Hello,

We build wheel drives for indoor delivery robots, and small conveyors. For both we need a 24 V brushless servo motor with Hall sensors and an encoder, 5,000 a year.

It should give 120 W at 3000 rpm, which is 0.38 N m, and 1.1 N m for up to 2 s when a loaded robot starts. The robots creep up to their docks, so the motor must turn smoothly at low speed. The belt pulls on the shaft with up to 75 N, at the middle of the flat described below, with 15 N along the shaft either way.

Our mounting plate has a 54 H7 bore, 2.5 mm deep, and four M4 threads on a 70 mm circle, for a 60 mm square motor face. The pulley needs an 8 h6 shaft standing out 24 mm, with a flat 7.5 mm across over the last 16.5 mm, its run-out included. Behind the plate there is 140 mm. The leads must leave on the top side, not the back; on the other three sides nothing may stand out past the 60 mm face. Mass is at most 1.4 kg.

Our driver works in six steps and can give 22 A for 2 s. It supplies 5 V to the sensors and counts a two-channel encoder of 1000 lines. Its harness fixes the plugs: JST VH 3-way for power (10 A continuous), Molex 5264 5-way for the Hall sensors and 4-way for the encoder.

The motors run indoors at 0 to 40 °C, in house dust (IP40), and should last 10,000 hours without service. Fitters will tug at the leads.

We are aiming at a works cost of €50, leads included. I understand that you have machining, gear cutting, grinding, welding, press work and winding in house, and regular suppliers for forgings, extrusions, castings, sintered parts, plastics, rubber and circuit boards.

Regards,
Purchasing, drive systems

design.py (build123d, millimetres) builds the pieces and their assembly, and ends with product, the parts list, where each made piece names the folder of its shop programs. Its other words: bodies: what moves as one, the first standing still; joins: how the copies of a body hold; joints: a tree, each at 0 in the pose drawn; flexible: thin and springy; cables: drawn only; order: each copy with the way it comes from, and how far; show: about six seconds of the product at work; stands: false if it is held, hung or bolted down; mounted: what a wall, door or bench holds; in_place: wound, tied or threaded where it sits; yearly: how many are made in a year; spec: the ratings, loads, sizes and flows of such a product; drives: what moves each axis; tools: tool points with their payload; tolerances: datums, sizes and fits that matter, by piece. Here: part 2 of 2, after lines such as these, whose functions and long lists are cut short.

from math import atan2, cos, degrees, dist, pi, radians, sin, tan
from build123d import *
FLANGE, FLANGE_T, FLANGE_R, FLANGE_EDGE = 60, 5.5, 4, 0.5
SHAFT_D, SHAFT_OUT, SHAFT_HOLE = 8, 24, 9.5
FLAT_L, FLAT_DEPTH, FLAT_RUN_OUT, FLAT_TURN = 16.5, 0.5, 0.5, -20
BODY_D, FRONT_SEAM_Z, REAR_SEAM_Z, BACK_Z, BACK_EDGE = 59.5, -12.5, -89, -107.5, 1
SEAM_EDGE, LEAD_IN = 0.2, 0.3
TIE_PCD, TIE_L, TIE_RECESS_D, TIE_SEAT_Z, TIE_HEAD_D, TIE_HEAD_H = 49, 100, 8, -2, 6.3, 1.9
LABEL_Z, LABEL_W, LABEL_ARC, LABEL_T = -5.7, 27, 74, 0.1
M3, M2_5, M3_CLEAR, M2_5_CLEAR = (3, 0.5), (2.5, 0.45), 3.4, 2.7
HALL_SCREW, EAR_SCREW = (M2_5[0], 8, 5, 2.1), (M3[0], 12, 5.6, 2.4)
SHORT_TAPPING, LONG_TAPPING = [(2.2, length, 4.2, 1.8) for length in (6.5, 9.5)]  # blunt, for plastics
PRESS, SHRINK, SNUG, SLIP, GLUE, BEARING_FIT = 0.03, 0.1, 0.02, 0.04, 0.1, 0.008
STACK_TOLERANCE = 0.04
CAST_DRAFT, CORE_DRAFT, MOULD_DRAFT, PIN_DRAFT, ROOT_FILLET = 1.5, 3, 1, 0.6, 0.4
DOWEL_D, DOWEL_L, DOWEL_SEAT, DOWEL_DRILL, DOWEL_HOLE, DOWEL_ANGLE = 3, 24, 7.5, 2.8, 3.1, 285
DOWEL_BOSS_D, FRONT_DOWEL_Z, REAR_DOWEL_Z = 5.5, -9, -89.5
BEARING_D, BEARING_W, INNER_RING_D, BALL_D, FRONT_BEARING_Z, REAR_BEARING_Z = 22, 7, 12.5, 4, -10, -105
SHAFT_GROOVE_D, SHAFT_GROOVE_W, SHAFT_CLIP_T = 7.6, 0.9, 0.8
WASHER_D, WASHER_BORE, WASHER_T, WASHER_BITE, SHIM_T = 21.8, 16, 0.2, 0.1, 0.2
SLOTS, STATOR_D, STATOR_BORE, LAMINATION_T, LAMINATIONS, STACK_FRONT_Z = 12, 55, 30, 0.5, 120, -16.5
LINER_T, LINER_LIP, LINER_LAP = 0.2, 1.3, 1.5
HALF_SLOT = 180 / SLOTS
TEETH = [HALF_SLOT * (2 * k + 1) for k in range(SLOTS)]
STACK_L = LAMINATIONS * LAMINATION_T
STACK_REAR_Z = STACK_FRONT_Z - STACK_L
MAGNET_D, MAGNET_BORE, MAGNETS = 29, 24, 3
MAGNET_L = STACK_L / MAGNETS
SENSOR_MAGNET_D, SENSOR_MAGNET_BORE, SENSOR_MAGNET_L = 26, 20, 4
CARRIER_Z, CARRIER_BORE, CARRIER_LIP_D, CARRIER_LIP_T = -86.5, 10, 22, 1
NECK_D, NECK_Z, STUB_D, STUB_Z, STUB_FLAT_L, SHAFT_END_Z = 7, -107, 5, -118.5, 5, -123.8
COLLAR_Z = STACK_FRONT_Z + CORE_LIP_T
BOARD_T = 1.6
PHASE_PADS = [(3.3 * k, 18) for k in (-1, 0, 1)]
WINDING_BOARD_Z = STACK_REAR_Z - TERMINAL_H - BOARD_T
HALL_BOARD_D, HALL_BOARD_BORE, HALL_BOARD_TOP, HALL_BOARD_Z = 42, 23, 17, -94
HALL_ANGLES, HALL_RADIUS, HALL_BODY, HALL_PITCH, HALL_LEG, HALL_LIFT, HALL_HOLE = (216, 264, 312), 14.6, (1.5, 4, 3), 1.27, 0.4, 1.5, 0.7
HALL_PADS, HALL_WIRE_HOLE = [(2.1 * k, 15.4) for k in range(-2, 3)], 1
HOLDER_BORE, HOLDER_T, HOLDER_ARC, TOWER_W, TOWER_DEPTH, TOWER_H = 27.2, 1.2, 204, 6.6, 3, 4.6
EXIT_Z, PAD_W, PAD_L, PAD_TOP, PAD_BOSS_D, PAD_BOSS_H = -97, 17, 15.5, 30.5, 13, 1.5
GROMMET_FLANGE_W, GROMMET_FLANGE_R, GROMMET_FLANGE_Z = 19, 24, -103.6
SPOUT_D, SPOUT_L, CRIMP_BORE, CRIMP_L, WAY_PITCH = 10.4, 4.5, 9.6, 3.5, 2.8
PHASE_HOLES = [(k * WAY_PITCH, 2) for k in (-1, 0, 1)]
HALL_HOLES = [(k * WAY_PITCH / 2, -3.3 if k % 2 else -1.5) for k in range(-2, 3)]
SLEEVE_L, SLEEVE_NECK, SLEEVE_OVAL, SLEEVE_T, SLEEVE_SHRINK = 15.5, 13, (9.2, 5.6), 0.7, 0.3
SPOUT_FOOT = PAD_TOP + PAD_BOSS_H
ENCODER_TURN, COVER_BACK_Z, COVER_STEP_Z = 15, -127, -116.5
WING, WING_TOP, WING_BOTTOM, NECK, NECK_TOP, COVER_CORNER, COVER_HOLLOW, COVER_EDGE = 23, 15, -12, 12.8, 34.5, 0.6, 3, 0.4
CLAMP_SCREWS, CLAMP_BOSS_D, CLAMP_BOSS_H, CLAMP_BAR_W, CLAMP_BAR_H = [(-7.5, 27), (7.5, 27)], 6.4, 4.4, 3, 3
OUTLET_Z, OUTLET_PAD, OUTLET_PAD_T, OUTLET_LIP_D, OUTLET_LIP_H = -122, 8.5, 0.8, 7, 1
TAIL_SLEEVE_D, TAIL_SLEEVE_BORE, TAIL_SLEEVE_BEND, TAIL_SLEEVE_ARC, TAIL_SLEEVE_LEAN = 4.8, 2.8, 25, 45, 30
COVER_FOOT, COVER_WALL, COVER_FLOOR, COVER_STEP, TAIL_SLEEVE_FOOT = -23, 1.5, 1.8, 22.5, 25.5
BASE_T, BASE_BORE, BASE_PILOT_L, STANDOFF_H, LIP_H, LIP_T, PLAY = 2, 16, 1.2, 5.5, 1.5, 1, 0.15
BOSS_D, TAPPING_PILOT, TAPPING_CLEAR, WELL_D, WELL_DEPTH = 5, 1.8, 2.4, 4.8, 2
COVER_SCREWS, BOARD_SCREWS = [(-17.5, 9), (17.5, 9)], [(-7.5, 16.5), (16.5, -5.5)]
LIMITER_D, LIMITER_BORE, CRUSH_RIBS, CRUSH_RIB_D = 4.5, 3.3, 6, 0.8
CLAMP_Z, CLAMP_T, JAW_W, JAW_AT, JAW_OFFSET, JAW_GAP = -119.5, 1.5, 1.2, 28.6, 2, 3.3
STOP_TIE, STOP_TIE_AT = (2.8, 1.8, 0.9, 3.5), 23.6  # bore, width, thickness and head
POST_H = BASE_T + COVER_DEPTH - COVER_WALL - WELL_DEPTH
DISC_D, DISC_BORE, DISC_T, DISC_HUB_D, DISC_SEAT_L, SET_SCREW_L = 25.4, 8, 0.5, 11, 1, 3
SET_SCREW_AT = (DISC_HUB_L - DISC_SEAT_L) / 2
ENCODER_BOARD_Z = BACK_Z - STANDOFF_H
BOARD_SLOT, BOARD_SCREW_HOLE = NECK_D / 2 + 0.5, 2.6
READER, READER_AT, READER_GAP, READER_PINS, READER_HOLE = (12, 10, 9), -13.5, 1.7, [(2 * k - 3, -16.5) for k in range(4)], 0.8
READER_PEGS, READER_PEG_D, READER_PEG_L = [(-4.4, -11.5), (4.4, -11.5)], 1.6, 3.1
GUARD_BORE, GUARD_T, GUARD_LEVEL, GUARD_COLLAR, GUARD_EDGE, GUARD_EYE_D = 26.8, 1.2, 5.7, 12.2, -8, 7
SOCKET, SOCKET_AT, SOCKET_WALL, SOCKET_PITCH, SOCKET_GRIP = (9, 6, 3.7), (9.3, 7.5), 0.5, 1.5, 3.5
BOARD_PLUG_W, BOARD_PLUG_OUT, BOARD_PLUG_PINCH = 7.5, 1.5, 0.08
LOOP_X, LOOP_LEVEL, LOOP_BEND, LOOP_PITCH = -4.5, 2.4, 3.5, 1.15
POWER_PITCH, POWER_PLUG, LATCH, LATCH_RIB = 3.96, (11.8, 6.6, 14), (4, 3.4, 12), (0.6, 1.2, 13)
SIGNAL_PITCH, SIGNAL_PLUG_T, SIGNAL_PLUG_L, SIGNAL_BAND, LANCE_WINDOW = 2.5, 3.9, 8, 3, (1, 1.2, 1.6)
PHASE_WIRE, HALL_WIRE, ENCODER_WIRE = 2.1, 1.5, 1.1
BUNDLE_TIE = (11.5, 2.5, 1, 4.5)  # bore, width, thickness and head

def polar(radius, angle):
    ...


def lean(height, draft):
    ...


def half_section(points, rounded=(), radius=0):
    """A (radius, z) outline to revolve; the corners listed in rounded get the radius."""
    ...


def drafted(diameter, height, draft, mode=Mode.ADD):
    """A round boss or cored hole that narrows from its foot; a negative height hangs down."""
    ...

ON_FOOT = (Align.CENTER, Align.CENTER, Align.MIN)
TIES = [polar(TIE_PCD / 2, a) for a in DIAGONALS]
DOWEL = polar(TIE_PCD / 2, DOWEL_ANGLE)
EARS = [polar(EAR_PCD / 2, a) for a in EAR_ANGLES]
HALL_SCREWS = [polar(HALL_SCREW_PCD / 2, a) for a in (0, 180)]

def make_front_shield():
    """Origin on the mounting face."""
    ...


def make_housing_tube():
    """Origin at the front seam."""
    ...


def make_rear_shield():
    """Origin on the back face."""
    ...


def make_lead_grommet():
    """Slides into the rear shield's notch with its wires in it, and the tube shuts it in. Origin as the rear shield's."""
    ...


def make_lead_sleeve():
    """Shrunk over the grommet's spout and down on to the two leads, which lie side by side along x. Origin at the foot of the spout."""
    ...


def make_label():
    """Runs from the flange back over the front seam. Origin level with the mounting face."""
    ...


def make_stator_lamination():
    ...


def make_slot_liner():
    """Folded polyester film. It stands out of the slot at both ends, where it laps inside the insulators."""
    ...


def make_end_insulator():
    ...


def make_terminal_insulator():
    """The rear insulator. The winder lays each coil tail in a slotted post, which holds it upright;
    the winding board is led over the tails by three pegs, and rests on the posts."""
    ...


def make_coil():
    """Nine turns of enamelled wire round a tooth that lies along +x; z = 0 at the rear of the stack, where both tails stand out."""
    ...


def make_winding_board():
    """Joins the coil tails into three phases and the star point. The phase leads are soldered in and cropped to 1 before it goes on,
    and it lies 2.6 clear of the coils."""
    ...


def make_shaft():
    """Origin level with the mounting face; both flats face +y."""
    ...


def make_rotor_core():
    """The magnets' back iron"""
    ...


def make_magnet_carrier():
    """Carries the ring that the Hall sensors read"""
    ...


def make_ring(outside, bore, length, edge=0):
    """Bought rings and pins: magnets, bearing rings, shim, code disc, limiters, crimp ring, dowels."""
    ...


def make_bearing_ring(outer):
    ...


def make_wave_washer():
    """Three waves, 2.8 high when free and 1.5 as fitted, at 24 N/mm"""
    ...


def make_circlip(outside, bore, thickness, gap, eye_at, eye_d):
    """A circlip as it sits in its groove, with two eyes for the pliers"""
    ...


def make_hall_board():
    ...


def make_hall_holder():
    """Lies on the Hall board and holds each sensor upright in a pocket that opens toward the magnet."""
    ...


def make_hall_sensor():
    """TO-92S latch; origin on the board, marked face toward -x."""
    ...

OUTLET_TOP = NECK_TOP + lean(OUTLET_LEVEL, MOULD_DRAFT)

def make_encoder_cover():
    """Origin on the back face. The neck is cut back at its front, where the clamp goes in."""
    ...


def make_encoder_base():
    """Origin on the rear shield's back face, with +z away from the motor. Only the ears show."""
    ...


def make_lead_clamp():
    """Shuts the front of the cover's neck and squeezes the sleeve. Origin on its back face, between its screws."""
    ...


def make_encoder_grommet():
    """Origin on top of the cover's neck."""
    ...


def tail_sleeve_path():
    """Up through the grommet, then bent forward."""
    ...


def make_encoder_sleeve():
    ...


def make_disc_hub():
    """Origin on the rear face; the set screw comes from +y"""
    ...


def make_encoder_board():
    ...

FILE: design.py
def make_encoder_reader():
    """Forked optical module with two locating pegs; origin on the board, at the shaft"""
    disc = ENCODER_BOARD_Z - BOARD_T - (STUB_Z - DISC_SEAT_L + DISC_T / 2)
    with BuildPart() as reader:
        with Locations((0, READER_AT)):
            Box(*READER, align=ON_FOOT)
        chamfer(reader.edges().filter_by(Axis.Z).group_by(Axis.Y)[-1], 2)
        with Locations((0, 0, disc)):
            Box(DISC_D, DISC_D + 2, READER_GAP, mode=Mode.SUBTRACT)
        with Locations([(*pin, -BOARD_T - 1) for pin in READER_PINS]):
            Box(0.4, 0.4, BOARD_T + 1, align=ON_FOOT)
        with Locations([(*peg, -READER_PEG_L) for peg in READER_PEGS]):
            Cylinder(READER_PEG_D / 2, READER_PEG_L, align=ON_FOOT)
        chamfer(reader.edges().group_by(Axis.Z)[0], LEAD_IN)
    return reader.part


def make_disc_guard():
    """A cup over the disc and its hub, which keeps the lead's slack and the fitter's fingers off them. It stands on the board,
    with an eye on each of the base's posts, and the cover holds it down. Origin on the board, at the shaft"""
    bore, collar, top = GUARD_BORE / 2, GUARD_COLLAR / 2, GUARD_LEVEL + GUARD_T
    board = STANDOFF_H + BOARD_T
    foot, crown = BASE_T + LEAD_IN - board, ENCODER_BOARD_Z - BOARD_T - COVER_BACK_Z - COVER_FLOOR - LEAD_IN
    skirt, rise = lean(GUARD_LEVEL - foot, PIN_DRAFT), lean(crown - GUARD_LEVEL, PIN_DRAFT)
    with BuildPart() as guard:
        revolve(half_section([(bore, GUARD_LEVEL), (bore + skirt, foot), (bore + GUARD_T - skirt, foot), (bore + GUARD_T, GUARD_LEVEL), (bore + GUARD_T, top),
                              (collar + GUARD_T, top), (collar + GUARD_T - rise, crown), (collar + rise, crown), (collar, GUARD_LEVEL)], (0, 5), ROOT_FILLET), Axis.Z)
        with BuildSketch(Plane.XY.offset(GUARD_LEVEL)):
            for post in COVER_SCREWS:
                SlotCenterPoint((post[0] / 2, post[1] / 2), post, GUARD_EYE_D)
            Circle(bore + GUARD_T / 2, mode=Mode.SUBTRACT)
        extrude(amount=GUARD_T)
        with Locations([(*post, top) for post in COVER_SCREWS]):
            drafted(GUARD_EYE_D, POST_H - board - top - GLUE, MOULD_DRAFT)
        with Locations([(*post, GUARD_LEVEL) for post in COVER_SCREWS]):
            drafted(BOSS_D - 2 * lean(board + GUARD_LEVEL - BASE_T, MOULD_DRAFT) + GLUE, POST_H, MOULD_DRAFT, Mode.SUBTRACT)
        # only a tongue reaches down through the board's slot; the skirt bridges the socket, and stops short of the reader
        for side, align in ((-1, Align.MAX), (1, Align.MIN)):
            with Locations((side * (BOARD_SLOT - LEAD_IN), 0)):
                Box(WING, FLANGE, board, align=(align, Align.CENTER, Align.MAX), mode=Mode.SUBTRACT)
        with Locations((SOCKET_AT[0] - SOCKET[0] / 2 - LEAD_IN, SOCKET_AT[1] - SOCKET[1] / 2 - LEAD_IN)):
            Box(WING, WING, SOCKET[2] + LEAD_IN, align=Align.MIN, mode=Mode.SUBTRACT)
        with BuildSketch(Plane.YZ):
            Polygon((GUARD_EDGE, GUARD_LEVEL), (GUARD_EDGE + lean(crown - GUARD_LEVEL, MOULD_DRAFT), crown), (-WING, crown), (-WING, foot),
                    (GUARD_EDGE + lean(GUARD_LEVEL - foot, MOULD_DRAFT), foot), align=None)
        extrude(amount=WING, both=True, mode=Mode.SUBTRACT)
    return guard.part


def make_encoder_socket():
    """JST S4B-ZR-SM4A-TF, open toward +y, with a key slot"""
    _, depth, height = SOCKET
    with BuildPart() as socket:
        Box(*SOCKET, align=ON_FOOT)
        with Locations((0, depth / 2, height / 2)):
            Box(BOARD_PLUG_W - BOARD_PLUG_PINCH, 2 * SOCKET_GRIP, height - 2 * SOCKET_WALL, mode=Mode.SUBTRACT)
        with Locations((0, depth / 2, height)):
            Box(1.2, 2 * SOCKET_GRIP, 2 * SOCKET_WALL, mode=Mode.SUBTRACT)
    return socket.part


def make_board_plug():
    """JST ZHR-4, in the socket's coordinates; its sides grip the socket"""
    _, depth, height = SOCKET
    with BuildPart() as plug:
        with Locations((0, depth / 2 - SOCKET_GRIP, height / 2)):
            Box(BOARD_PLUG_W, SOCKET_GRIP + BOARD_PLUG_OUT, height - 2 * SOCKET_WALL, align=(Align.CENTER, Align.MIN, Align.CENTER))
        with Locations((0, depth / 2 - SOCKET_GRIP, height - SOCKET_WALL)):
            Box(1, SOCKET_GRIP + BOARD_PLUG_OUT, SOCKET_WALL, align=(Align.CENTER, Align.MIN, Align.MIN))
    return plug.part


# ---------------------------------------------------------------- plugs, tie and screws


def ways(count, pitch):
    return [(k - (count - 1) / 2) * pitch for k in range(count)]


def make_phase_plug():
    """Wires go in at z = 0; the latch is on +y."""
    width, height, length = POWER_PLUG
    with BuildPart() as plug:
        Box(*POWER_PLUG, align=ON_FOOT)
        fillet(plug.edges().filter_by(Axis.Z), 0.4)
        with BuildSketch(Plane.YZ):
            top, out = height / 2, LATCH[1]
            Polygon((top, 3.5), (top + out - 1, 3.5), (top + out - 1, -1), (top + out, -1), (top + out, LATCH[2] - 4), (top + 1.8, LATCH[2]),
                    (top + 0.7, LATCH[2]), (top + 0.7, LATCH[2] - 2), (top + 1.6, LATCH[2] - 2), (top + 1.6, 5.5), (top, 5.5), align=None)
        extrude(amount=LATCH[0] / 2, both=True)
        # a rib on each side of the latch
        with Locations([(x, height / 2, 0) for x in ways(2, LATCH[0] + LATCH_RIB[0] + 0.6)]):
            Box(*LATCH_RIB, align=(Align.CENTER, Align.MIN, Align.MIN))
        with BuildSketch(Plane.XY.offset(length)):
            with Locations([(x, 1) for x in ways(3, POWER_PITCH)]):
                Rectangle(2.3, 2.3)
        extrude(amount=-0.4, taper=45, mode=Mode.SUBTRACT)
        with Locations([(x, 1, length) for x in ways(3, POWER_PITCH)]):
            Box(1.5, 1.5, length / 2, mode=Mode.SUBTRACT)
            with Locations((0, -3)):
                Box(2.8, 0.8, length / 2, mode=Mode.SUBTRACT)
        with Locations([(x, 0, 0) for x in ways(3, POWER_PITCH)]):
            Box(3, 4.4, length / 2, mode=Mode.SUBTRACT)
    return plug.part


def make_signal_plug(count):
    """Wires go in at z = 0; the scalloped side is -y."""
    width, nose = count * SIGNAL_PITCH + 0.6, SIGNAL_PITCH / 2 - 0.1
    contacts = [(x, nose - SIGNAL_PLUG_T / 2) for x in ways(count, SIGNAL_PITCH)]
    with BuildPart() as plug:
        with BuildSketch():
            with Locations((0, SIGNAL_PLUG_T / 2)):
                Rectangle(width, SIGNAL_PLUG_T - nose / 2, align=(Align.CENTER, Align.MAX))
            with Locations(contacts):
                Circle(nose)
        extrude(amount=SIGNAL_PLUG_L)
        Box(width, SIGNAL_PLUG_T, SIGNAL_BAND, align=ON_FOOT)
        Box(width + 2, SIGNAL_PLUG_T + 0.4, 1, align=ON_FOOT)
        with Locations((0, 1, 0)):
            Box(width + 1.2, 0.8, SIGNAL_PLUG_L - 2, align=ON_FOOT)
        with Locations([(*contact, SIGNAL_PLUG_L) for contact in contacts]):
            CounterSinkHole(0.4, 0.65, 3, 90)
        with Locations([(x, 0, 0) for x in ways(count, SIGNAL_PITCH)]):
            Box(1.9, 2.2, SIGNAL_PLUG_L / 2, mode=Mode.SUBTRACT)
            # a window for each contact's lance, in the flat side
            with Locations((0, SIGNAL_PLUG_T / 2, SIGNAL_PLUG_L - 2.4)):
                Box(*LANCE_WINDOW, mode=Mode.SUBTRACT)
    return plug.part


def make_cable_tie(bore, width, thickness, head):
    with BuildPart() as tie:
        Cylinder(bore / 2 + thickness, width)
        with Locations((bore / 2 + head / 2, 0)):
            Box(head, head, head)
            with Locations((head / 2, 0)):
                Box(2, thickness + 0.4, width, mode=Mode.SUBTRACT)
        Hole(bore / 2)
    return tie.part


def make_screw(diameter, length, head_d, head_h):
    """Cross-recessed head on z = 0, shank down."""
    with BuildPart() as screw:
        revolve(half_section([(0, head_h), (head_d / 2, head_h), (head_d / 2, 0), (diameter / 2, 0), (diameter / 2, LEAD_IN - length),
                              (diameter / 2 - LEAD_IN, -length), (0, -length)], (1,), head_h * 0.55), Axis.Z)
        for plane in (Plane.XZ, Plane.YZ):
            with BuildSketch(plane):
                Polygon((-diameter * 0.55, head_h), (-diameter * 0.15, head_h * 0.2), (diameter * 0.15, head_h * 0.2), (diameter * 0.55, head_h), align=None)
            extrude(amount=diameter * 0.11, both=True, mode=Mode.SUBTRACT)
    return screw.part


def make_set_screw():
    with BuildPart() as screw:
        Cylinder(M2_5[0] / 2, SET_SCREW_L, rotation=(180, 0, 0), align=ON_FOOT)
        chamfer(screw.edges().group_by(Axis.Z)[0], 0.3)
        with BuildSketch():
            RegularPolygon(1.3 / 2, 6, major_radius=False)
        extrude(amount=-1.2, mode=Mode.SUBTRACT)
    return screw.part


# ---------------------------------------------------------------- places

MOTOR = Pos(0, 0, FLANGE / 2) * Location(Plane.XZ)
BACKWARD = Rot(0, 180, 0)


def at(z, turn=0, place=(0, 0)):
    """A station on the shaft, turned about it, and a place across it."""
    return MOTOR * Rot(0, 0, turn) * Pos(*place, z)


def spot(location, *point):
    return (location * Pos(*point)).position


UPRIGHT = Rot(-90, 0, 0)
BOARD_FACE = at(ENCODER_BOARD_Z - BOARD_T, ENCODER_TURN) * BACKWARD
OUTLET = at(OUTLET_Z, ENCODER_TURN, (0, OUTLET_TOP)) * Rot(-90 + MOULD_DRAFT, 0, 0)
TAIL_SLEEVE = at(OUTLET_Z, ENCODER_TURN, (0, OUTLET_TOP)) * UPRIGHT * Rot(0, 0, TAIL_SLEEVE_LEAN - 90)
SPOUT = at(EXIT_Z, 0, (0, SPOUT_FOOT)) * UPRIGHT
LEAD_STOP = at(OUTLET_Z, ENCODER_TURN, (0, STOP_TIE_AT)) * UPRIGHT
PHASE_PLUG = Location(Plane((-1, 63, 91), x_dir=(0, 0, 1), z_dir=(*polar(1, -120), 0)))
HALL_PLUG = Location(Plane((-7, 79, 88), x_dir=(*polar(1, -10), 0), z_dir=(0, 0, 1)))
ENCODER_PLUG = Location(Plane((-15, 68, 92), x_dir=(2, -2, 0.5), z_dir=(-2.5, -2, 2)))
CABLE_TIE = Location(Plane((-1, 94, 83), x_dir=(-3, 0, 1), z_dir=(1, -1, 3)))

# ---------------------------------------------------------------- leads

# The middle lines of the three twisted leads, coiled on top of the motor
PHASE_WAY = [(0, 93, 83), (5, 85, 88.5), (10, 75, 83), (4, 65, 73), (-6, 65, 67), (-13, 76, 63), (-21, 84, 70), (-22, 81, 80), (-12, 71, 83),
             (6, 71, 72), (18, 80, 79), (14, 80, 89)]
HALL_WAY = [(0, 97.5, 83), (5, 93.5, 90), (15, 88, 86), (12, 80, 72), (1, 73, 66), (-9, 79, 63), (-11, 91, 64), (-8, 103, 71), (0, 112, 76),
            (10, 107, 79), (10, 95, 73), (1, 85, 69)]
ENCODER_WAY = [(-8, 106, 92), (-4.5, 96, 91), (-4.5, 94, 84), (-14, 87, 78), (-20, 75, 78), (-16, 66, 77), (-12, 61, 84), (-19, 62, 90), (-25, 66, 85),
               (-26, 71, 71), (-30, 77, 58), (-31, 88, 51), (-28, 102, 53), (-22, 114, 66), (-17, 115, 81), (-13, 111, 90), (-7, 105, 95),
               (-1, 95, 93), (5, 83, 94), (0, 75, 86)]
STRAND_ANGLES = {3: (210, 90, 330), 4: (202, 112, 292, 22), 5: (198, 126, 270, 54, 342)}
PHASE_IN_SLEEVE, HALL_IN_SLEEVE, WIRE_STEP = 2.1, -2.35, 4


def heading(location, *direction):
    return spot(location, *direction) - location.position


def twisted_lead(roots, side, sleeve, way, plug, pitch, fan, depth, diameter, colours, turns):
    """One cable a colour, in a row along side: from its root, through the sleeve's points, twisted along the way, and fanned out into the plug."""
    count, into = len(colours), heading(plug, 0, 0, 1)
    line = Edge.make_spline([*sleeve, *map(Vector, way), spot(plug, 0, 0, -fan)], tangents=[(sleeve[1] - sleeve[0]).normalized(), into], scale=False)
    steps, frames = round(line.length / WIRE_STEP), []
    for k in range(steps + 1):
        along = line % (k / steps)
        side = (side - along * side.dot(along)).normalized()
        frames.append(Plane(line @ (k / steps), x_dir=side, z_dir=along))
    row = heading(plug, 1, 0, 0)
    twist, lay = 360 * turns + degrees(atan2(row.dot(frames[-1].y_dir), row.dot(side))), diameter / 2 / sin(pi / count) + 0.03
    cables = []
    for root, angle, contact, colour in zip(roots, STRAND_ANGLES[count], ways(count, pitch), colours):
        points = [frame.from_local_coords(polar(lay, angle + twist * k / steps)) for k, frame in enumerate(frames)]
        tangents = [frames[0].z_dir, *[(b - a).normalized() for a, b in zip(points, points[2:])], into]
        route = [*root, *zip(points, tangents), (spot(plug, contact, 0, 0), into), (spot(plug, contact, 0, depth), into)]
        cables.append({"d": diameter, "finish": f"{colour} plastic", "through": [["stator", [round(v, 2) for v in p], [round(v, 3) for v in t]] for p, t in route]})
    return cables


def service_loop(way):
    """An encoder wire from the board plug, across the cover's neck and back: slack to lift the cover and reach the plug.
    It lies outside the disc guard"""
    start, first = SOCKET_AT[1] + SOCKET[1] / 2 + BOARD_PLUG_OUT, ways(4, SOCKET_PITCH)[0]
    lane = start + LOOP_BEND + (way - first) * LOOP_PITCH / SOCKET_PITCH
    route = [((SOCKET_AT[0] + way, start, SOCKET[2] / 2), (0, 1, 0)), ((SOCKET_AT[0] + first - LOOP_BEND, lane, LOOP_LEVEL), (-1, 0, 0)),
             ((LOOP_X, lane, LOOP_LEVEL), (-1, 0, 0)), ((LOOP_X - LOOP_BEND, lane, LOOP_LEVEL + LOOP_BEND), (0, 0, 1)),
             ((LOOP_X, lane, LOOP_LEVEL + 2 * LOOP_BEND), (1, 0, 0))]
    return [(spot(BOARD_FACE, *point), heading(BOARD_FACE, *direction)) for point, direction in route]


def lead_root(pad, board_z, hole):
    """A wire from its hole in the board, round a quarter turn and up through its hole in the grommet"""
    back, up, z = heading(MOTOR, 0, 0, -1), heading(MOTOR, 0, 1, 0), EXIT_Z + hole[1]
    room = GROMMET_FLANGE_R + LEAD_IN - pad[1]
    bend = min(board_z - z, room)
    route = [((*pad, board_z + LEAD_IN), back), ((*pad, z + bend), back), ((pad[0] + (hole[0] - pad[0]) * bend / room, pad[1] + bend, z), up),
             ((hole[0], GROMMET_FLANGE_R + 1, z), up), ((hole[0], SPOUT_FOOT + SPOUT_L, z), up)]
    return [(spot(MOTOR, *point), direction) for point, direction in route]


def leads():
    across = heading(MOTOR, 1, 0, 0)
    main = [[spot(SPOUT, 0, -shift, height) for height in (SLEEVE_NECK, SLEEVE_L)] for shift in (PHASE_IN_SLEEVE, HALL_IN_SLEEVE)]
    tail = [spot(LEAD_STOP, 0, 0, -1), *[spot(TAIL_SLEEVE, *tail_sleeve_path() @ (k / 6)) for k in range(7)]]
    phase_roots = [lead_root(pad, WINDING_BOARD_Z, hole) for pad, hole in zip(PHASE_PADS, PHASE_HOLES)]
    hall_roots = [lead_root(pad, HALL_BOARD_Z, hole) for pad, hole in zip(HALL_PADS, HALL_HOLES)]
    encoder_roots = [service_loop(way) for way in ways(4, SOCKET_PITCH)]
    return [*twisted_lead(phase_roots, across, main[0], PHASE_WAY, PHASE_PLUG, POWER_PITCH, 9, POWER_PLUG[2] / 4, PHASE_WIRE, ("#8a8d92", "#3f7fc4", "#9455b8"), 2),
            *twisted_lead(hall_roots, across, main[1], HALL_WAY, HALL_PLUG, SIGNAL_PITCH, 9, SIGNAL_PLUG_L / 4, HALL_WIRE, ("#a07f68", "#d8454b", "#ea8038", "#e2c52a", "#3fa070"), 2),
            *twisted_lead(encoder_roots, heading(BOARD_FACE, -1, 0, 0), tail, ENCODER_WAY, ENCODER_PLUG, SIGNAL_PITCH, 7, SIGNAL_PLUG_L / 4, ENCODER_WIRE, ("#16161a", "#f2f2f0", "#109a80", "#d02f38"), 4)]


if __name__ == "__main__":
    lamination, liner, coil = make_stator_lamination(), make_slot_liner(), make_coil()
    dowel, limiter = make_ring(DOWEL_D, 0, DOWEL_L, LEAD_IN), make_ring(LIMITER_D, LIMITER_BORE, STANDOFF_H, 0.1)
    magnet, sensor = make_ring(MAGNET_D, MAGNET_BORE, MAGNET_L, 0.2), make_hall_sensor()
    inner_ring, outer_ring = make_bearing_ring(outer=False), make_bearing_ring(outer=True)
    tie_screw, hall_screw, ear_screw = make_screw(M3[0], TIE_L, TIE_HEAD_D, TIE_HEAD_H), make_screw(*HALL_SCREW), make_screw(*EAR_SCREW)
    short_screw, clamp_screw = make_screw(*SHORT_TAPPING), make_screw(*LONG_TAPPING)
    assembly = Compound(children=[
        at(0) * make_front_shield(),  # Front shield-1
        at(FRONT_SEAM_Z) * make_housing_tube(),  # Housing tube-1
        at(BACK_Z) * make_rear_shield(),  # Rear shield-1
        *[at(TIE_SEAT_Z, 0, tie) * tie_screw for tie in TIES],  # Tie screw
        *[at(z, 0, DOWEL) * dowel for z in (FRONT_DOWEL_Z + DOWEL_SEAT - DOWEL_L, REAR_DOWEL_Z - DOWEL_SEAT)],  # Dowel
        at(0, 90 - LABEL_ARC / 2) * make_label(),  # Label-1
        *[at(STACK_REAR_Z + k * LAMINATION_T) * lamination for k in range(LAMINATIONS)],  # Stator lamination
        *[at(STACK_REAR_Z - LINER_LAP, tooth - HALF_SLOT) * liner for tooth in TEETH],  # Slot liner
        at(STACK_FRONT_Z) * make_end_insulator(),  # End insulator-1
        at(STACK_REAR_Z) * BACKWARD * make_terminal_insulator(),  # Terminal insulator-1
        *[at(STACK_REAR_Z, tooth) * coil for tooth in TEETH],  # Coil
        at(WINDING_BOARD_Z) * make_winding_board(),  # Winding board-1
        at(0, FLAT_TURN) * make_shaft(),  # Shaft-1
        at(COLLAR_Z) * make_rotor_core(),  # Rotor core-1
        *[at(STACK_FRONT_Z - (k + 1) * MAGNET_L) * magnet for k in range(MAGNETS)],  # Rotor magnet
        at(CARRIER_Z) * make_magnet_carrier(),  # Magnet carrier-1
        at(CARRIER_Z - CARRIER_LIP_T - SENSOR_MAGNET_L) * make_ring(SENSOR_MAGNET_D, SENSOR_MAGNET_BORE, SENSOR_MAGNET_L),  # Sensor magnet-1
        *[at(z) * inner_ring for z in (FRONT_BEARING_Z, REAR_BEARING_Z)],  # Bearing inner ring
        *[at(z) * outer_ring for z in (FRONT_BEARING_Z, REAR_BEARING_Z)],  # Bearing outer ring
        at(FRONT_BEARING_Z + BEARING_W) * make_ring(WASHER_D, WASHER_BORE, SHIM_T),  # Shim-1
        at(FRONT_BEARING_Z + BEARING_W + SHIM_T) * make_wave_washer(),  # Wave washer-1
        at(REAR_BEARING_Z - SHAFT_CLIP_T) * make_circlip(10.6, SHAFT_GROOVE_D, SHAFT_CLIP_T, 1, (1.8, 5.2), 1.2),  # Shaft circlip-1
        at(HALL_BOARD_Z) * make_hall_board(),  # Hall board-1
        at(HALL_BOARD_Z + BOARD_T) * make_hall_holder(),  # Hall holder-1
        *[at(HALL_BOARD_Z + BOARD_T, angle, (HALL_RADIUS, 0)) * sensor for angle in HALL_ANGLES],  # Hall sensor
        *[at(HALL_BOARD_Z + BOARD_T + HOLDER_T, 0, screw) * hall_screw for screw in HALL_SCREWS],  # Hall screw
        at(BACK_Z) * make_lead_grommet(),  # Lead grommet-1
        SPOUT * Pos(0, 0, (SPOUT_L - CRIMP_L) / 2) * make_ring(SPOUT_D, CRIMP_BORE, CRIMP_L),  # Crimp ring-1
        SPOUT * Rot(0, 0, 90) * make_lead_sleeve(),  # Lead sleeve-1
        at(BACK_Z, ENCODER_TURN) * BACKWARD * make_encoder_base(),  # Encoder base-1
        *[at(BACK_Z - STANDOFF_H, ENCODER_TURN, ear) * limiter for ear in EARS],  # Compression limiter
        *[at(BACK_Z - STANDOFF_H, ENCODER_TURN, ear) * BACKWARD * ear_screw for ear in EARS],  # Base screw
        at(SHAFT_END_Z, FLAT_TURN) * BACKWARD * make_disc_hub(),  # Disc hub-1
        at(STUB_Z - DISC_SEAT_L) * make_ring(DISC_D, DISC_BORE, DISC_T),  # Code disc-1
        at(SHAFT_END_Z + SET_SCREW_AT, FLAT_TURN, (0, STUB_D / 2 - FLAT_DEPTH + SET_SCREW_L)) * UPRIGHT * make_set_screw(),  # Set screw-1
        at(ENCODER_BOARD_Z, ENCODER_TURN) * BACKWARD * make_encoder_board(),  # Encoder board-1
        BOARD_FACE * make_encoder_reader(),  # Encoder reader-1
        BOARD_FACE * Pos(*SOCKET_AT) * make_encoder_socket(),  # Encoder socket-1
        BOARD_FACE * Pos(*SOCKET_AT) * make_board_plug(),  # Board plug-1
        *[BOARD_FACE * Pos(*screw) * short_screw for screw in BOARD_SCREWS],  # Board screw
        BOARD_FACE * make_disc_guard(),  # Disc guard-1
        at(COVER_BACK_Z, ENCODER_TURN) * make_encoder_cover(),  # Encoder cover-1
        *[at(COVER_BACK_Z + WELL_DEPTH, ENCODER_TURN, screw) * BACKWARD * short_screw for screw in COVER_SCREWS],  # Cover screw
        at(CLAMP_Z, ENCODER_TURN, (0, CLAMP_SCREWS[0][1])) * make_lead_clamp(),  # Lead clamp-1
        *[at(CLAMP_Z + CLAMP_BOSS_H, ENCODER_TURN, screw) * clamp_screw for screw in CLAMP_SCREWS],  # Clamp screw
        OUTLET * make_encoder_grommet(),  # Encoder grommet-1
        TAIL_SLEEVE * make_encoder_sleeve(),  # Encoder sleeve-1
        LEAD_STOP * make_cable_tie(*STOP_TIE),  # Stop tie-1
        PHASE_PLUG * make_phase_plug(),  # Phase plug-1
        HALL_PLUG * make_signal_plug(5),  # Hall plug-1
        ENCODER_PLUG * make_signal_plug(4),  # Encoder plug-1
        CABLE_TIE * make_cable_tie(*BUNDLE_TIE),  # Cable tie-1
    ])


def copies(name, count):
    return [f"{name}-{k + 1}" for k in range(count)]


def thread(diameter, pitch, length):
    return [{"male": True, "d": diameter, "pitch": pitch, "from": [0, 0, 0], "to": [0, 0, -length]}]


def put(names, way, travel):
    return {"put": [names] if isinstance(names, str) else names, "from": list(way), "travel": travel}


PAINT, FRONT, REAR, TOP = "#2a2e37 paint", (0, -1, 0), (0, 1, 0), (0, 0, 1)
NECKWARD, FOOTWARD = tuple(heading(BOARD_FACE, 0, 1, 0)), tuple(heading(BOARD_FACE, 0, -1, 0))
STACK, LINERS, COILS, ROTOR_MAGNETS = copies("Stator lamination", LAMINATIONS), copies("Slot liner", SLOTS), copies("Coil", SLOTS), copies("Rotor magnet", MAGNETS)
SENSORS = copies("Hall sensor", 3)

product = {
    "name": "Brushless servo motor, 60 mm, 24 V, 120 W, with Hall sensors and encoder",
    "yearly": 5000,
    "pieces": {
        "Front shield": {"folder": "front_shield", "material": "aluminium A380", "finish": PAINT, "inside": "aluminium"},
        "Housing tube": {"folder": "housing_tube", "material": "aluminium 6063-T6", "finish": PAINT, "inside": "aluminium"},
        "Rear shield": {"folder": "rear_shield", "material": "aluminium A380", "finish": PAINT, "inside": "aluminium"},
        "Stator lamination": {"folder": "stator_lamination", "material": "electrical steel M400-50A", "finish": "steel"},
        "Slot liner": {"folder": "slot_liner", "material": "PET", "finish": "white plastic"},
        "End insulator": {"folder": "end_insulator", "material": "PA6-GF30", "finish": "#ece6d4 plastic"},
        "Terminal insulator": {"folder": "terminal_insulator", "material": "PA6-GF30", "finish": "#ece6d4 plastic"},
        "Coil": {"folder": "coil", "material": "copper", "finish": "copper", "flexible": True},  # soft while it is wound, stiff once varnished
        "Winding board": {"folder": "winding_board", "material": "FR4", "finish": "green plastic"},
        "Shaft": {"folder": "shaft", "material": "steel C45", "finish": "steel"},
        "Rotor core": {"folder": "rotor_core", "material": "free-cutting steel 11SMnPb30", "finish": "steel"},
        "Magnet carrier": {"folder": "magnet_carrier", "material": "brass C360", "finish": "brass"},
        "Hall board": {"folder": "hall_board", "material": "FR4", "finish": "green plastic"},
        "Hall holder": {"folder": "hall_holder", "material": "PA6-GF30", "finish": "white plastic"},
        "Lead grommet": {"folder": "lead_grommet", "material": "rubber NBR", "finish": "black rubber"},

        "Encoder base": {"folder": "encoder_base", "material": "PC-ABS", "finish": "black plastic"},
        "Encoder board": {"folder": "encoder_board", "material": "FR4", "finish": "green plastic"},
        "Disc hub": {"folder": "disc_hub", "material": "brass C360", "finish": "brass"},
        "Disc guard": {"folder": "disc_guard", "material": "PC-ABS", "finish": "black plastic"},
        "Encoder cover": {"folder": "encoder_cover", "material": "PC-ABS", "finish": "black plastic"},
        "Lead clamp": {"folder": "lead_clamp", "material": "PC-ABS", "finish": "black plastic"},
        "Encoder grommet": {"folder": "encoder_grommet", "material": "rubber NBR", "finish": "black rubber"},
        "Rotor magnet": {"bought": "isotropic bonded NdFeB ring magnet 29 x 24 x 20, unmagnetised, Br 0.72 T, epoxy coated", "material": "bonded NdFeB", "finish": "black paint", "grams": 25},
        "Sensor magnet": {"bought": "isotropic bonded NdFeB ring magnet 26 x 20 x 4, unmagnetised, Br 0.72 T, epoxy coated", "material": "bonded NdFeB", "finish": "grey paint", "grams": 5.2},
        # Both bearings are 608-2Z/C3, which the catalogue name leaves out
        "Bearing inner ring": {"bought": "BEARING 608"},
        "Bearing outer ring": {"bought": "BEARING 608"},
        "Shim": {"bought": "shim washer DIN 988 16 x 22 x 0.2", "material": "spring steel", "finish": "steel", "grams": 0.3},
        "Wave washer": {"bought": "wave spring washer 21.8 x 16 x 0.2 for bearing 608, 2.8 free, 30 N", "material": "spring steel", "finish": "blackened steel", "grams": 0.3, "flexible": True},
        "Dowel": {"bought": "ISO2338 3x24"},
        "Compression limiter": {"bought": "knurled compression limiter for M3, 4.5 x 3.3 x 5.5", "material": "brass", "finish": "brass", "grams": 0.3},
        "Shaft circlip": {"bought": "circlip DIN 471 8 x 0.8", "material": "spring steel", "finish": "blackened steel", "grams": 0.2, "flexible": True},
        "Hall sensor": {"bought": "Hall latch SS41F, TO-92S, 5 V", "material": "epoxy", "finish": "black plastic", "grams": 0.1},
        "Code disc": {"bought": "glass code disc 25.4 x 8 x 0.5, 1000 lines", "material": "glass", "finish": "clear", "grams": 0.6},
        "Encoder reader": {"bought": "optical encoder module with locating pegs, two channels, 5 V 20 mA", "material": "PC", "finish": "black plastic", "grams": 1.3},
        "Encoder socket": {"bought": "socket JST S4B-ZR-SM4A-TF, 4 ways", "material": "PA6", "finish": "#efe9d8 plastic", "grams": 0.2},
        "Board plug": {"bought": "plug JST ZHR-4 with crimp contacts", "material": "PA6", "finish": "white plastic", "grams": 0.2},
        "Phase plug": {"bought": "plug JST VHR-3N with crimp contacts SVH-41T for AWG 16, to the driver, 24 V 10 A", "material": "PA6", "finish": "white plastic", "grams": 1.8},
        "Hall plug": {"bought": "plug Molex 5264, 5 ways, with crimp contacts", "material": "PA6", "finish": "#efe9dc plastic", "grams": 0.7},
        "Encoder plug": {"bought": "plug Molex 5264, 4 ways, with crimp contacts", "material": "PA6", "finish": "#efe9dc plastic", "grams": 0.6},
        "Crimp ring": {"bought": "crimp ring 10.4 x 0.4 x 3.5 for round cable", "material": "brass", "finish": "brass", "grams": 0.4},
        "Lead sleeve": {"bought": "elastomer heat-shrink sleeve 12, adhesive-lined", "material": "rubber", "finish": "black rubber", "grams": 0.4},
        "Encoder sleeve": {"bought": "elastomer heat-shrink sleeve 6, adhesive-lined", "material": "rubber", "finish": "black rubber", "grams": 0.4},
        "Cable tie": {"bought": "cable tie 2.5 x 100", "material": "PA6", "finish": "black plastic", "grams": 0.2},
        "Stop tie": {"bought": "cable tie 1.8 x 71", "material": "PA6", "finish": "black plastic", "grams": 0.1},
        "Label": {"bought": "self-adhesive polyester label 38 x 27", "material": "PET", "finish": "white plastic", "grams": 0.1},
        # The four kinds of machine screw have a nylon locking patch, which their catalogue names leave out
        "Tie screw": {"bought": "binding head screw JIS B 1111 M3x100", "material": "steel", "finish": "zinc steel", "grams": 5.9, "threads": thread(*M3, TIE_L)},
        "Hall screw": {"bought": "ISO7045 M2.5x8"},
        "Base screw": {"bought": "ISO7045 M3x12"},
        "Board screw": {"bought": "TAPPING 2.2x6.5"},
        "Cover screw": {"bought": "TAPPING 2.2x6.5"},
        "Clamp screw": {"bought": "TAPPING 2.2x9.5"},
        "Set screw": {"bought": "ISO4026 M2.5x3"},
    },
    "bodies": {
        "stator": ["Front shield-1"],
        "rotor": ["Shaft-1", "Rotor core-1", *ROTOR_MAGNETS, "Magnet carrier-1", "Sensor magnet-1", *copies("Bearing inner ring", 2), "Shaft circlip-1",
                  "Disc hub-1", "Code disc-1", "Set screw-1"],
    },
    "joins": [
        *[[a, b, "glue"] for a, b in zip(STACK, STACK[1:])],  # bonding varnish
        *[[sheet, "Housing tube-1", "press"] for sheet in STACK],  # the tube is shrunk on at 180 C, not pressed
        ["Terminal insulator-1", STACK[0], "glue"], ["End insulator-1", STACK[-1], "glue"], ["Winding board-1", "Terminal insulator-1", "glue"],  # impregnating varnish
        *[[coil, liner, "glue"] for coil, liner in zip(COILS, LINERS)],  # impregnating varnish
        *[[coil, "Winding board-1", "solder"] for coil in COILS],
        ["Rotor core-1", "Shaft-1", "press"], ["Magnet carrier-1", "Shaft-1", "press"],
        *[[ring, "Shaft-1", "press"] for ring in copies("Bearing inner ring", 2)],
        *[[magnet, "Rotor core-1", "glue"] for magnet in ROTOR_MAGNETS],
        ["Sensor magnet-1", "Magnet carrier-1", "glue"], ["Code disc-1", "Disc hub-1", "glue"],
        ["Shaft circlip-1", "Shaft-1", "snap"],
        ["Bearing outer ring-2", "Rear shield-1", "glue"],  # a retaining compound that can be drawn apart; the wave washer keeps the ring on its shoulder
        ["Dowel-1", "Front shield-1", "press"], ["Dowel-2", "Rear shield-1", "press"],
        *[[limiter, "Encoder base-1", "press"] for limiter in copies("Compression limiter", 2)],
        *[[sensor, "Hall board-1", "solder"] for sensor in SENSORS],
        ["Encoder reader-1", "Encoder board-1", "solder"], ["Encoder socket-1", "Encoder board-1", "solder"],
        ["Board plug-1", "Encoder socket-1", "press"],  # held by its contacts and friction ribs, and pulls out
        ["Crimp ring-1", "Lead grommet-1", "crimp"],  # squeezes the rubber on the wires by a fifth, so that a pull goes through the flange into the shield
        ["Lead sleeve-1", "Lead grommet-1", "glue"],
        ["Encoder grommet-1", "Encoder cover-1", "snap"], ["Encoder sleeve-1", "Encoder grommet-1", "press"],
        ["Label-1", "Housing tube-1", "glue"], ["Label-1", "Front shield-1", "glue"],
    ],
    "joints": [{"name": "shaft", "type": "hinge", "on": "stator", "moves": "rotor", "at": list(MOTOR.position), "axis": list(FRONT)}],
    # 9 turns a coil and 0.2 mWb a tooth give 0.058 N m/A: 6.6 A rated, 19 A peak, and 22 V at 3000 rpm under load
    "drives": [{"joint": "shaft", "by": [STACK[LAMINATIONS // 2], "Rotor magnet-2"], "rated": 0.38, "peak": 1.1, "speed": 18000, "brake": False}],
    # A motor has no payload: this is the shaft's allowed radial load of 75 N
    "tools": [{"on": "Shaft-1", "at": list(spot(MOTOR, 0, 0, SHAFT_OUT - FLAT_L / 2)), "payload_kg": 7.5}],
    # The driver is a separate product. It has the fuse, and its stop circuit cuts the 24 V. It allows the peak for 2 s, and 6.6 A rms over any 20 s.
    # The plug takes 10 A for good on AWG 16; a peak puts 7 J into a contact with its pin and crimp, which warms it by about 30 K.
    # 24 V, 6.6 A (19 A peak), driver's bridge: phase plug, grey (U), blue (V) and purple (W) thin-wall AWG 16, winding board, twelve coils in star
    # 5 V, 25 mA, driver's Hall input: Hall plug, brown +5 V, red (HU), orange (HV), yellow (HW), green 0 V, Hall board, three latches
    # Clockwise, seen from the output end, HU is high while the back EMF from U to V is positive; HV follows V to W, and HW follows W to U.
    # 5 V, 25 mA, driver's encoder input: encoder plug, black 0 V, white A, green B, red +5 V, board plug, encoder board, reader
    "cables": leads(),
    "order": [
        {"group": "stator", "steps": [
            {"put": [STACK[0]]}, *[put(sheet, FRONT, 5) for sheet in STACK[1:]],
            put(LINERS, FRONT, 65), put("Terminal insulator-1", REAR, 10), put("End insulator-1", FRONT, 10),
            {"put": COILS, "in_place": "wound"}, put("Winding board-1", REAR, 10), put("Housing tube-1", REAR, 85)]},
        {"group": "rotor", "steps": [
            {"put": ["Shaft-1"]}, put("Rotor core-1", REAR, 115), *[put(magnet, REAR, 115) for magnet in ROTOR_MAGNETS],
            put("Magnet carrier-1", REAR, 45), put("Sensor magnet-1", REAR, 45),
            # The four rings have no poles while they are glued. Once cured they get ten in one shot, in one fixture, so that all are in line.
            # Then the rotor is balanced, and both bearings are pressed on by their inner rings.
            put(["Bearing inner ring-1", "Bearing outer ring-1"], FRONT, 40), put(["Bearing inner ring-2", "Bearing outer ring-2"], REAR, 30),
            put("Shaft circlip-1", REAR, 25)]},
        {"group": "Hall unit", "steps": [{"put": ["Hall board-1"]}, put("Hall holder-1", FRONT, 10), put(SENSORS, FRONT, 12)]},
        # The eight wires come threaded through the grommet and soldered to their boards. Until the ring is crimped they slide in it,
        # which gives the slack to screw in the Hall board; they are drawn out as the stator goes on.
        {"group": "body", "steps": [
            {"put": ["Rear shield-1"]}, put("Dowel-2", FRONT, 15), put("@Hall unit", FRONT, 15), put(copies("Hall screw", 2), FRONT, 20),
            put("Lead grommet-1", FRONT, 25), put("@stator", FRONT, 20)]},
        {"group": "base", "steps": [{"put": ["Encoder base-1"]}, put(copies("Compression limiter", 2), REAR, 10)]},
        {"group": "reader unit", "steps": [{"put": ["Encoder board-1"]}, put(["Encoder reader-1", "Encoder socket-1"], REAR, 10)]},
        {"group": "disc", "steps": [{"put": ["Disc hub-1"]}, put("Code disc-1", FRONT, 5)]},
        {"group": "cover", "steps": [
            {"put": ["Encoder cover-1"]}, put("Encoder grommet-1", NECKWARD, 5), put("Encoder sleeve-1", NECKWARD, 15), put("Stop tie-1", FRONT, 15),
            put("Lead clamp-1", FRONT, 15), put(copies("Clamp screw", 2), FRONT, 15)]},
        # The front shield lies face down, and its seat centres the washer and the shim until the bearing shuts them in.
        # The rotor stands between centres while the body comes down on a guide, so that the magnets never touch the bore.
        {"put": ["Front shield-1"]}, put("Dowel-1", REAR, 20), put("Wave washer-1", REAR, 20), put("Shim-1", REAR, 20),
        put("@rotor", REAR, 45), put("@body", REAR, 125), put(copies("Tie screw", 4), FRONT, 110),
        put("Crimp ring-1", TOP, 10), put("Lead sleeve-1", TOP, 10),
        put("@base", REAR, 25), put(copies("Base screw", 2), REAR, 25),
        put("@disc", REAR, 15), put("Set screw-1", heading(at(0, FLAT_TURN), 0, 1, 0), 8),
        put("@reader unit", FOOTWARD, 45), put(copies("Board screw", 2), REAR, 15), put("Disc guard-1", REAR, 20),
        {"put": ["Board plug-1"], "path": [list(Vector(NECKWARD) * 2 * SOCKET_GRIP), list(Vector(REAR) * 15)]},
        put("@cover", REAR, 25), put(copies("Cover screw", 2), REAR, 12),
        put("Label-1", TOP, 10), put("Cable tie-1", TOP, 20), put("Hall plug-1", TOP, 20), put("Encoder plug-1", TOP, 20), put("Phase plug-1", TOP, 20),
    ],
    "show": [{"move": {"shaft": 1080}, "seconds": 2.2}, {"move": {"shaft": 360}, "seconds": 1.6},
             *[{"move": {"shaft": angle}, "seconds": 0.7} for angle in (240, 120, 0)]],
    "stands": False,
    "mounted": ["Front shield-1"],
    # The aluminium tube and the brass carrier grow faster than the steel in them, and still grip it at 90 C
    "tolerances": {
        "Stator lamination": {"features": [{"at": [0, STATOR_D / 2, LAMINATION_T / 2], "size": [-STACK_TOLERANCE, STACK_TOLERANCE]}]},
        "Housing tube": {"features": [{"at": [0, (STATOR_D - SHRINK) / 2, STACK_FRONT_Z - STACK_L / 2 - FRONT_SEAM_Z], "size": "JS7"}]},
        "Shaft": {"features": [{"at": [0, (CARRIER_BORE + PRESS) / 2, CARRIER_Z - SENSOR_MAGNET_L], "size": "js6"}]},
    },
    "spec": {
        "grams": 1250,
        "volts": 24, "watts": 120, "ip": 40,
        "mates": [["Front shield-1", "PCD 70"]],
        "loads": [{"on": "Shaft-1", "newtons": 75, "way": [0, 0, -1], "at": list(spot(MOTOR, 0, 0, SHAFT_OUT - FLAT_L / 2))},
                  {"on": "Shaft-1", "newtons": 15, "way": list(REAR), "at": list(spot(MOTOR, 0, 0, SHAFT_OUT))},
                  {"joint": "shaft", "newton_metres": 1.1}],
    },
}
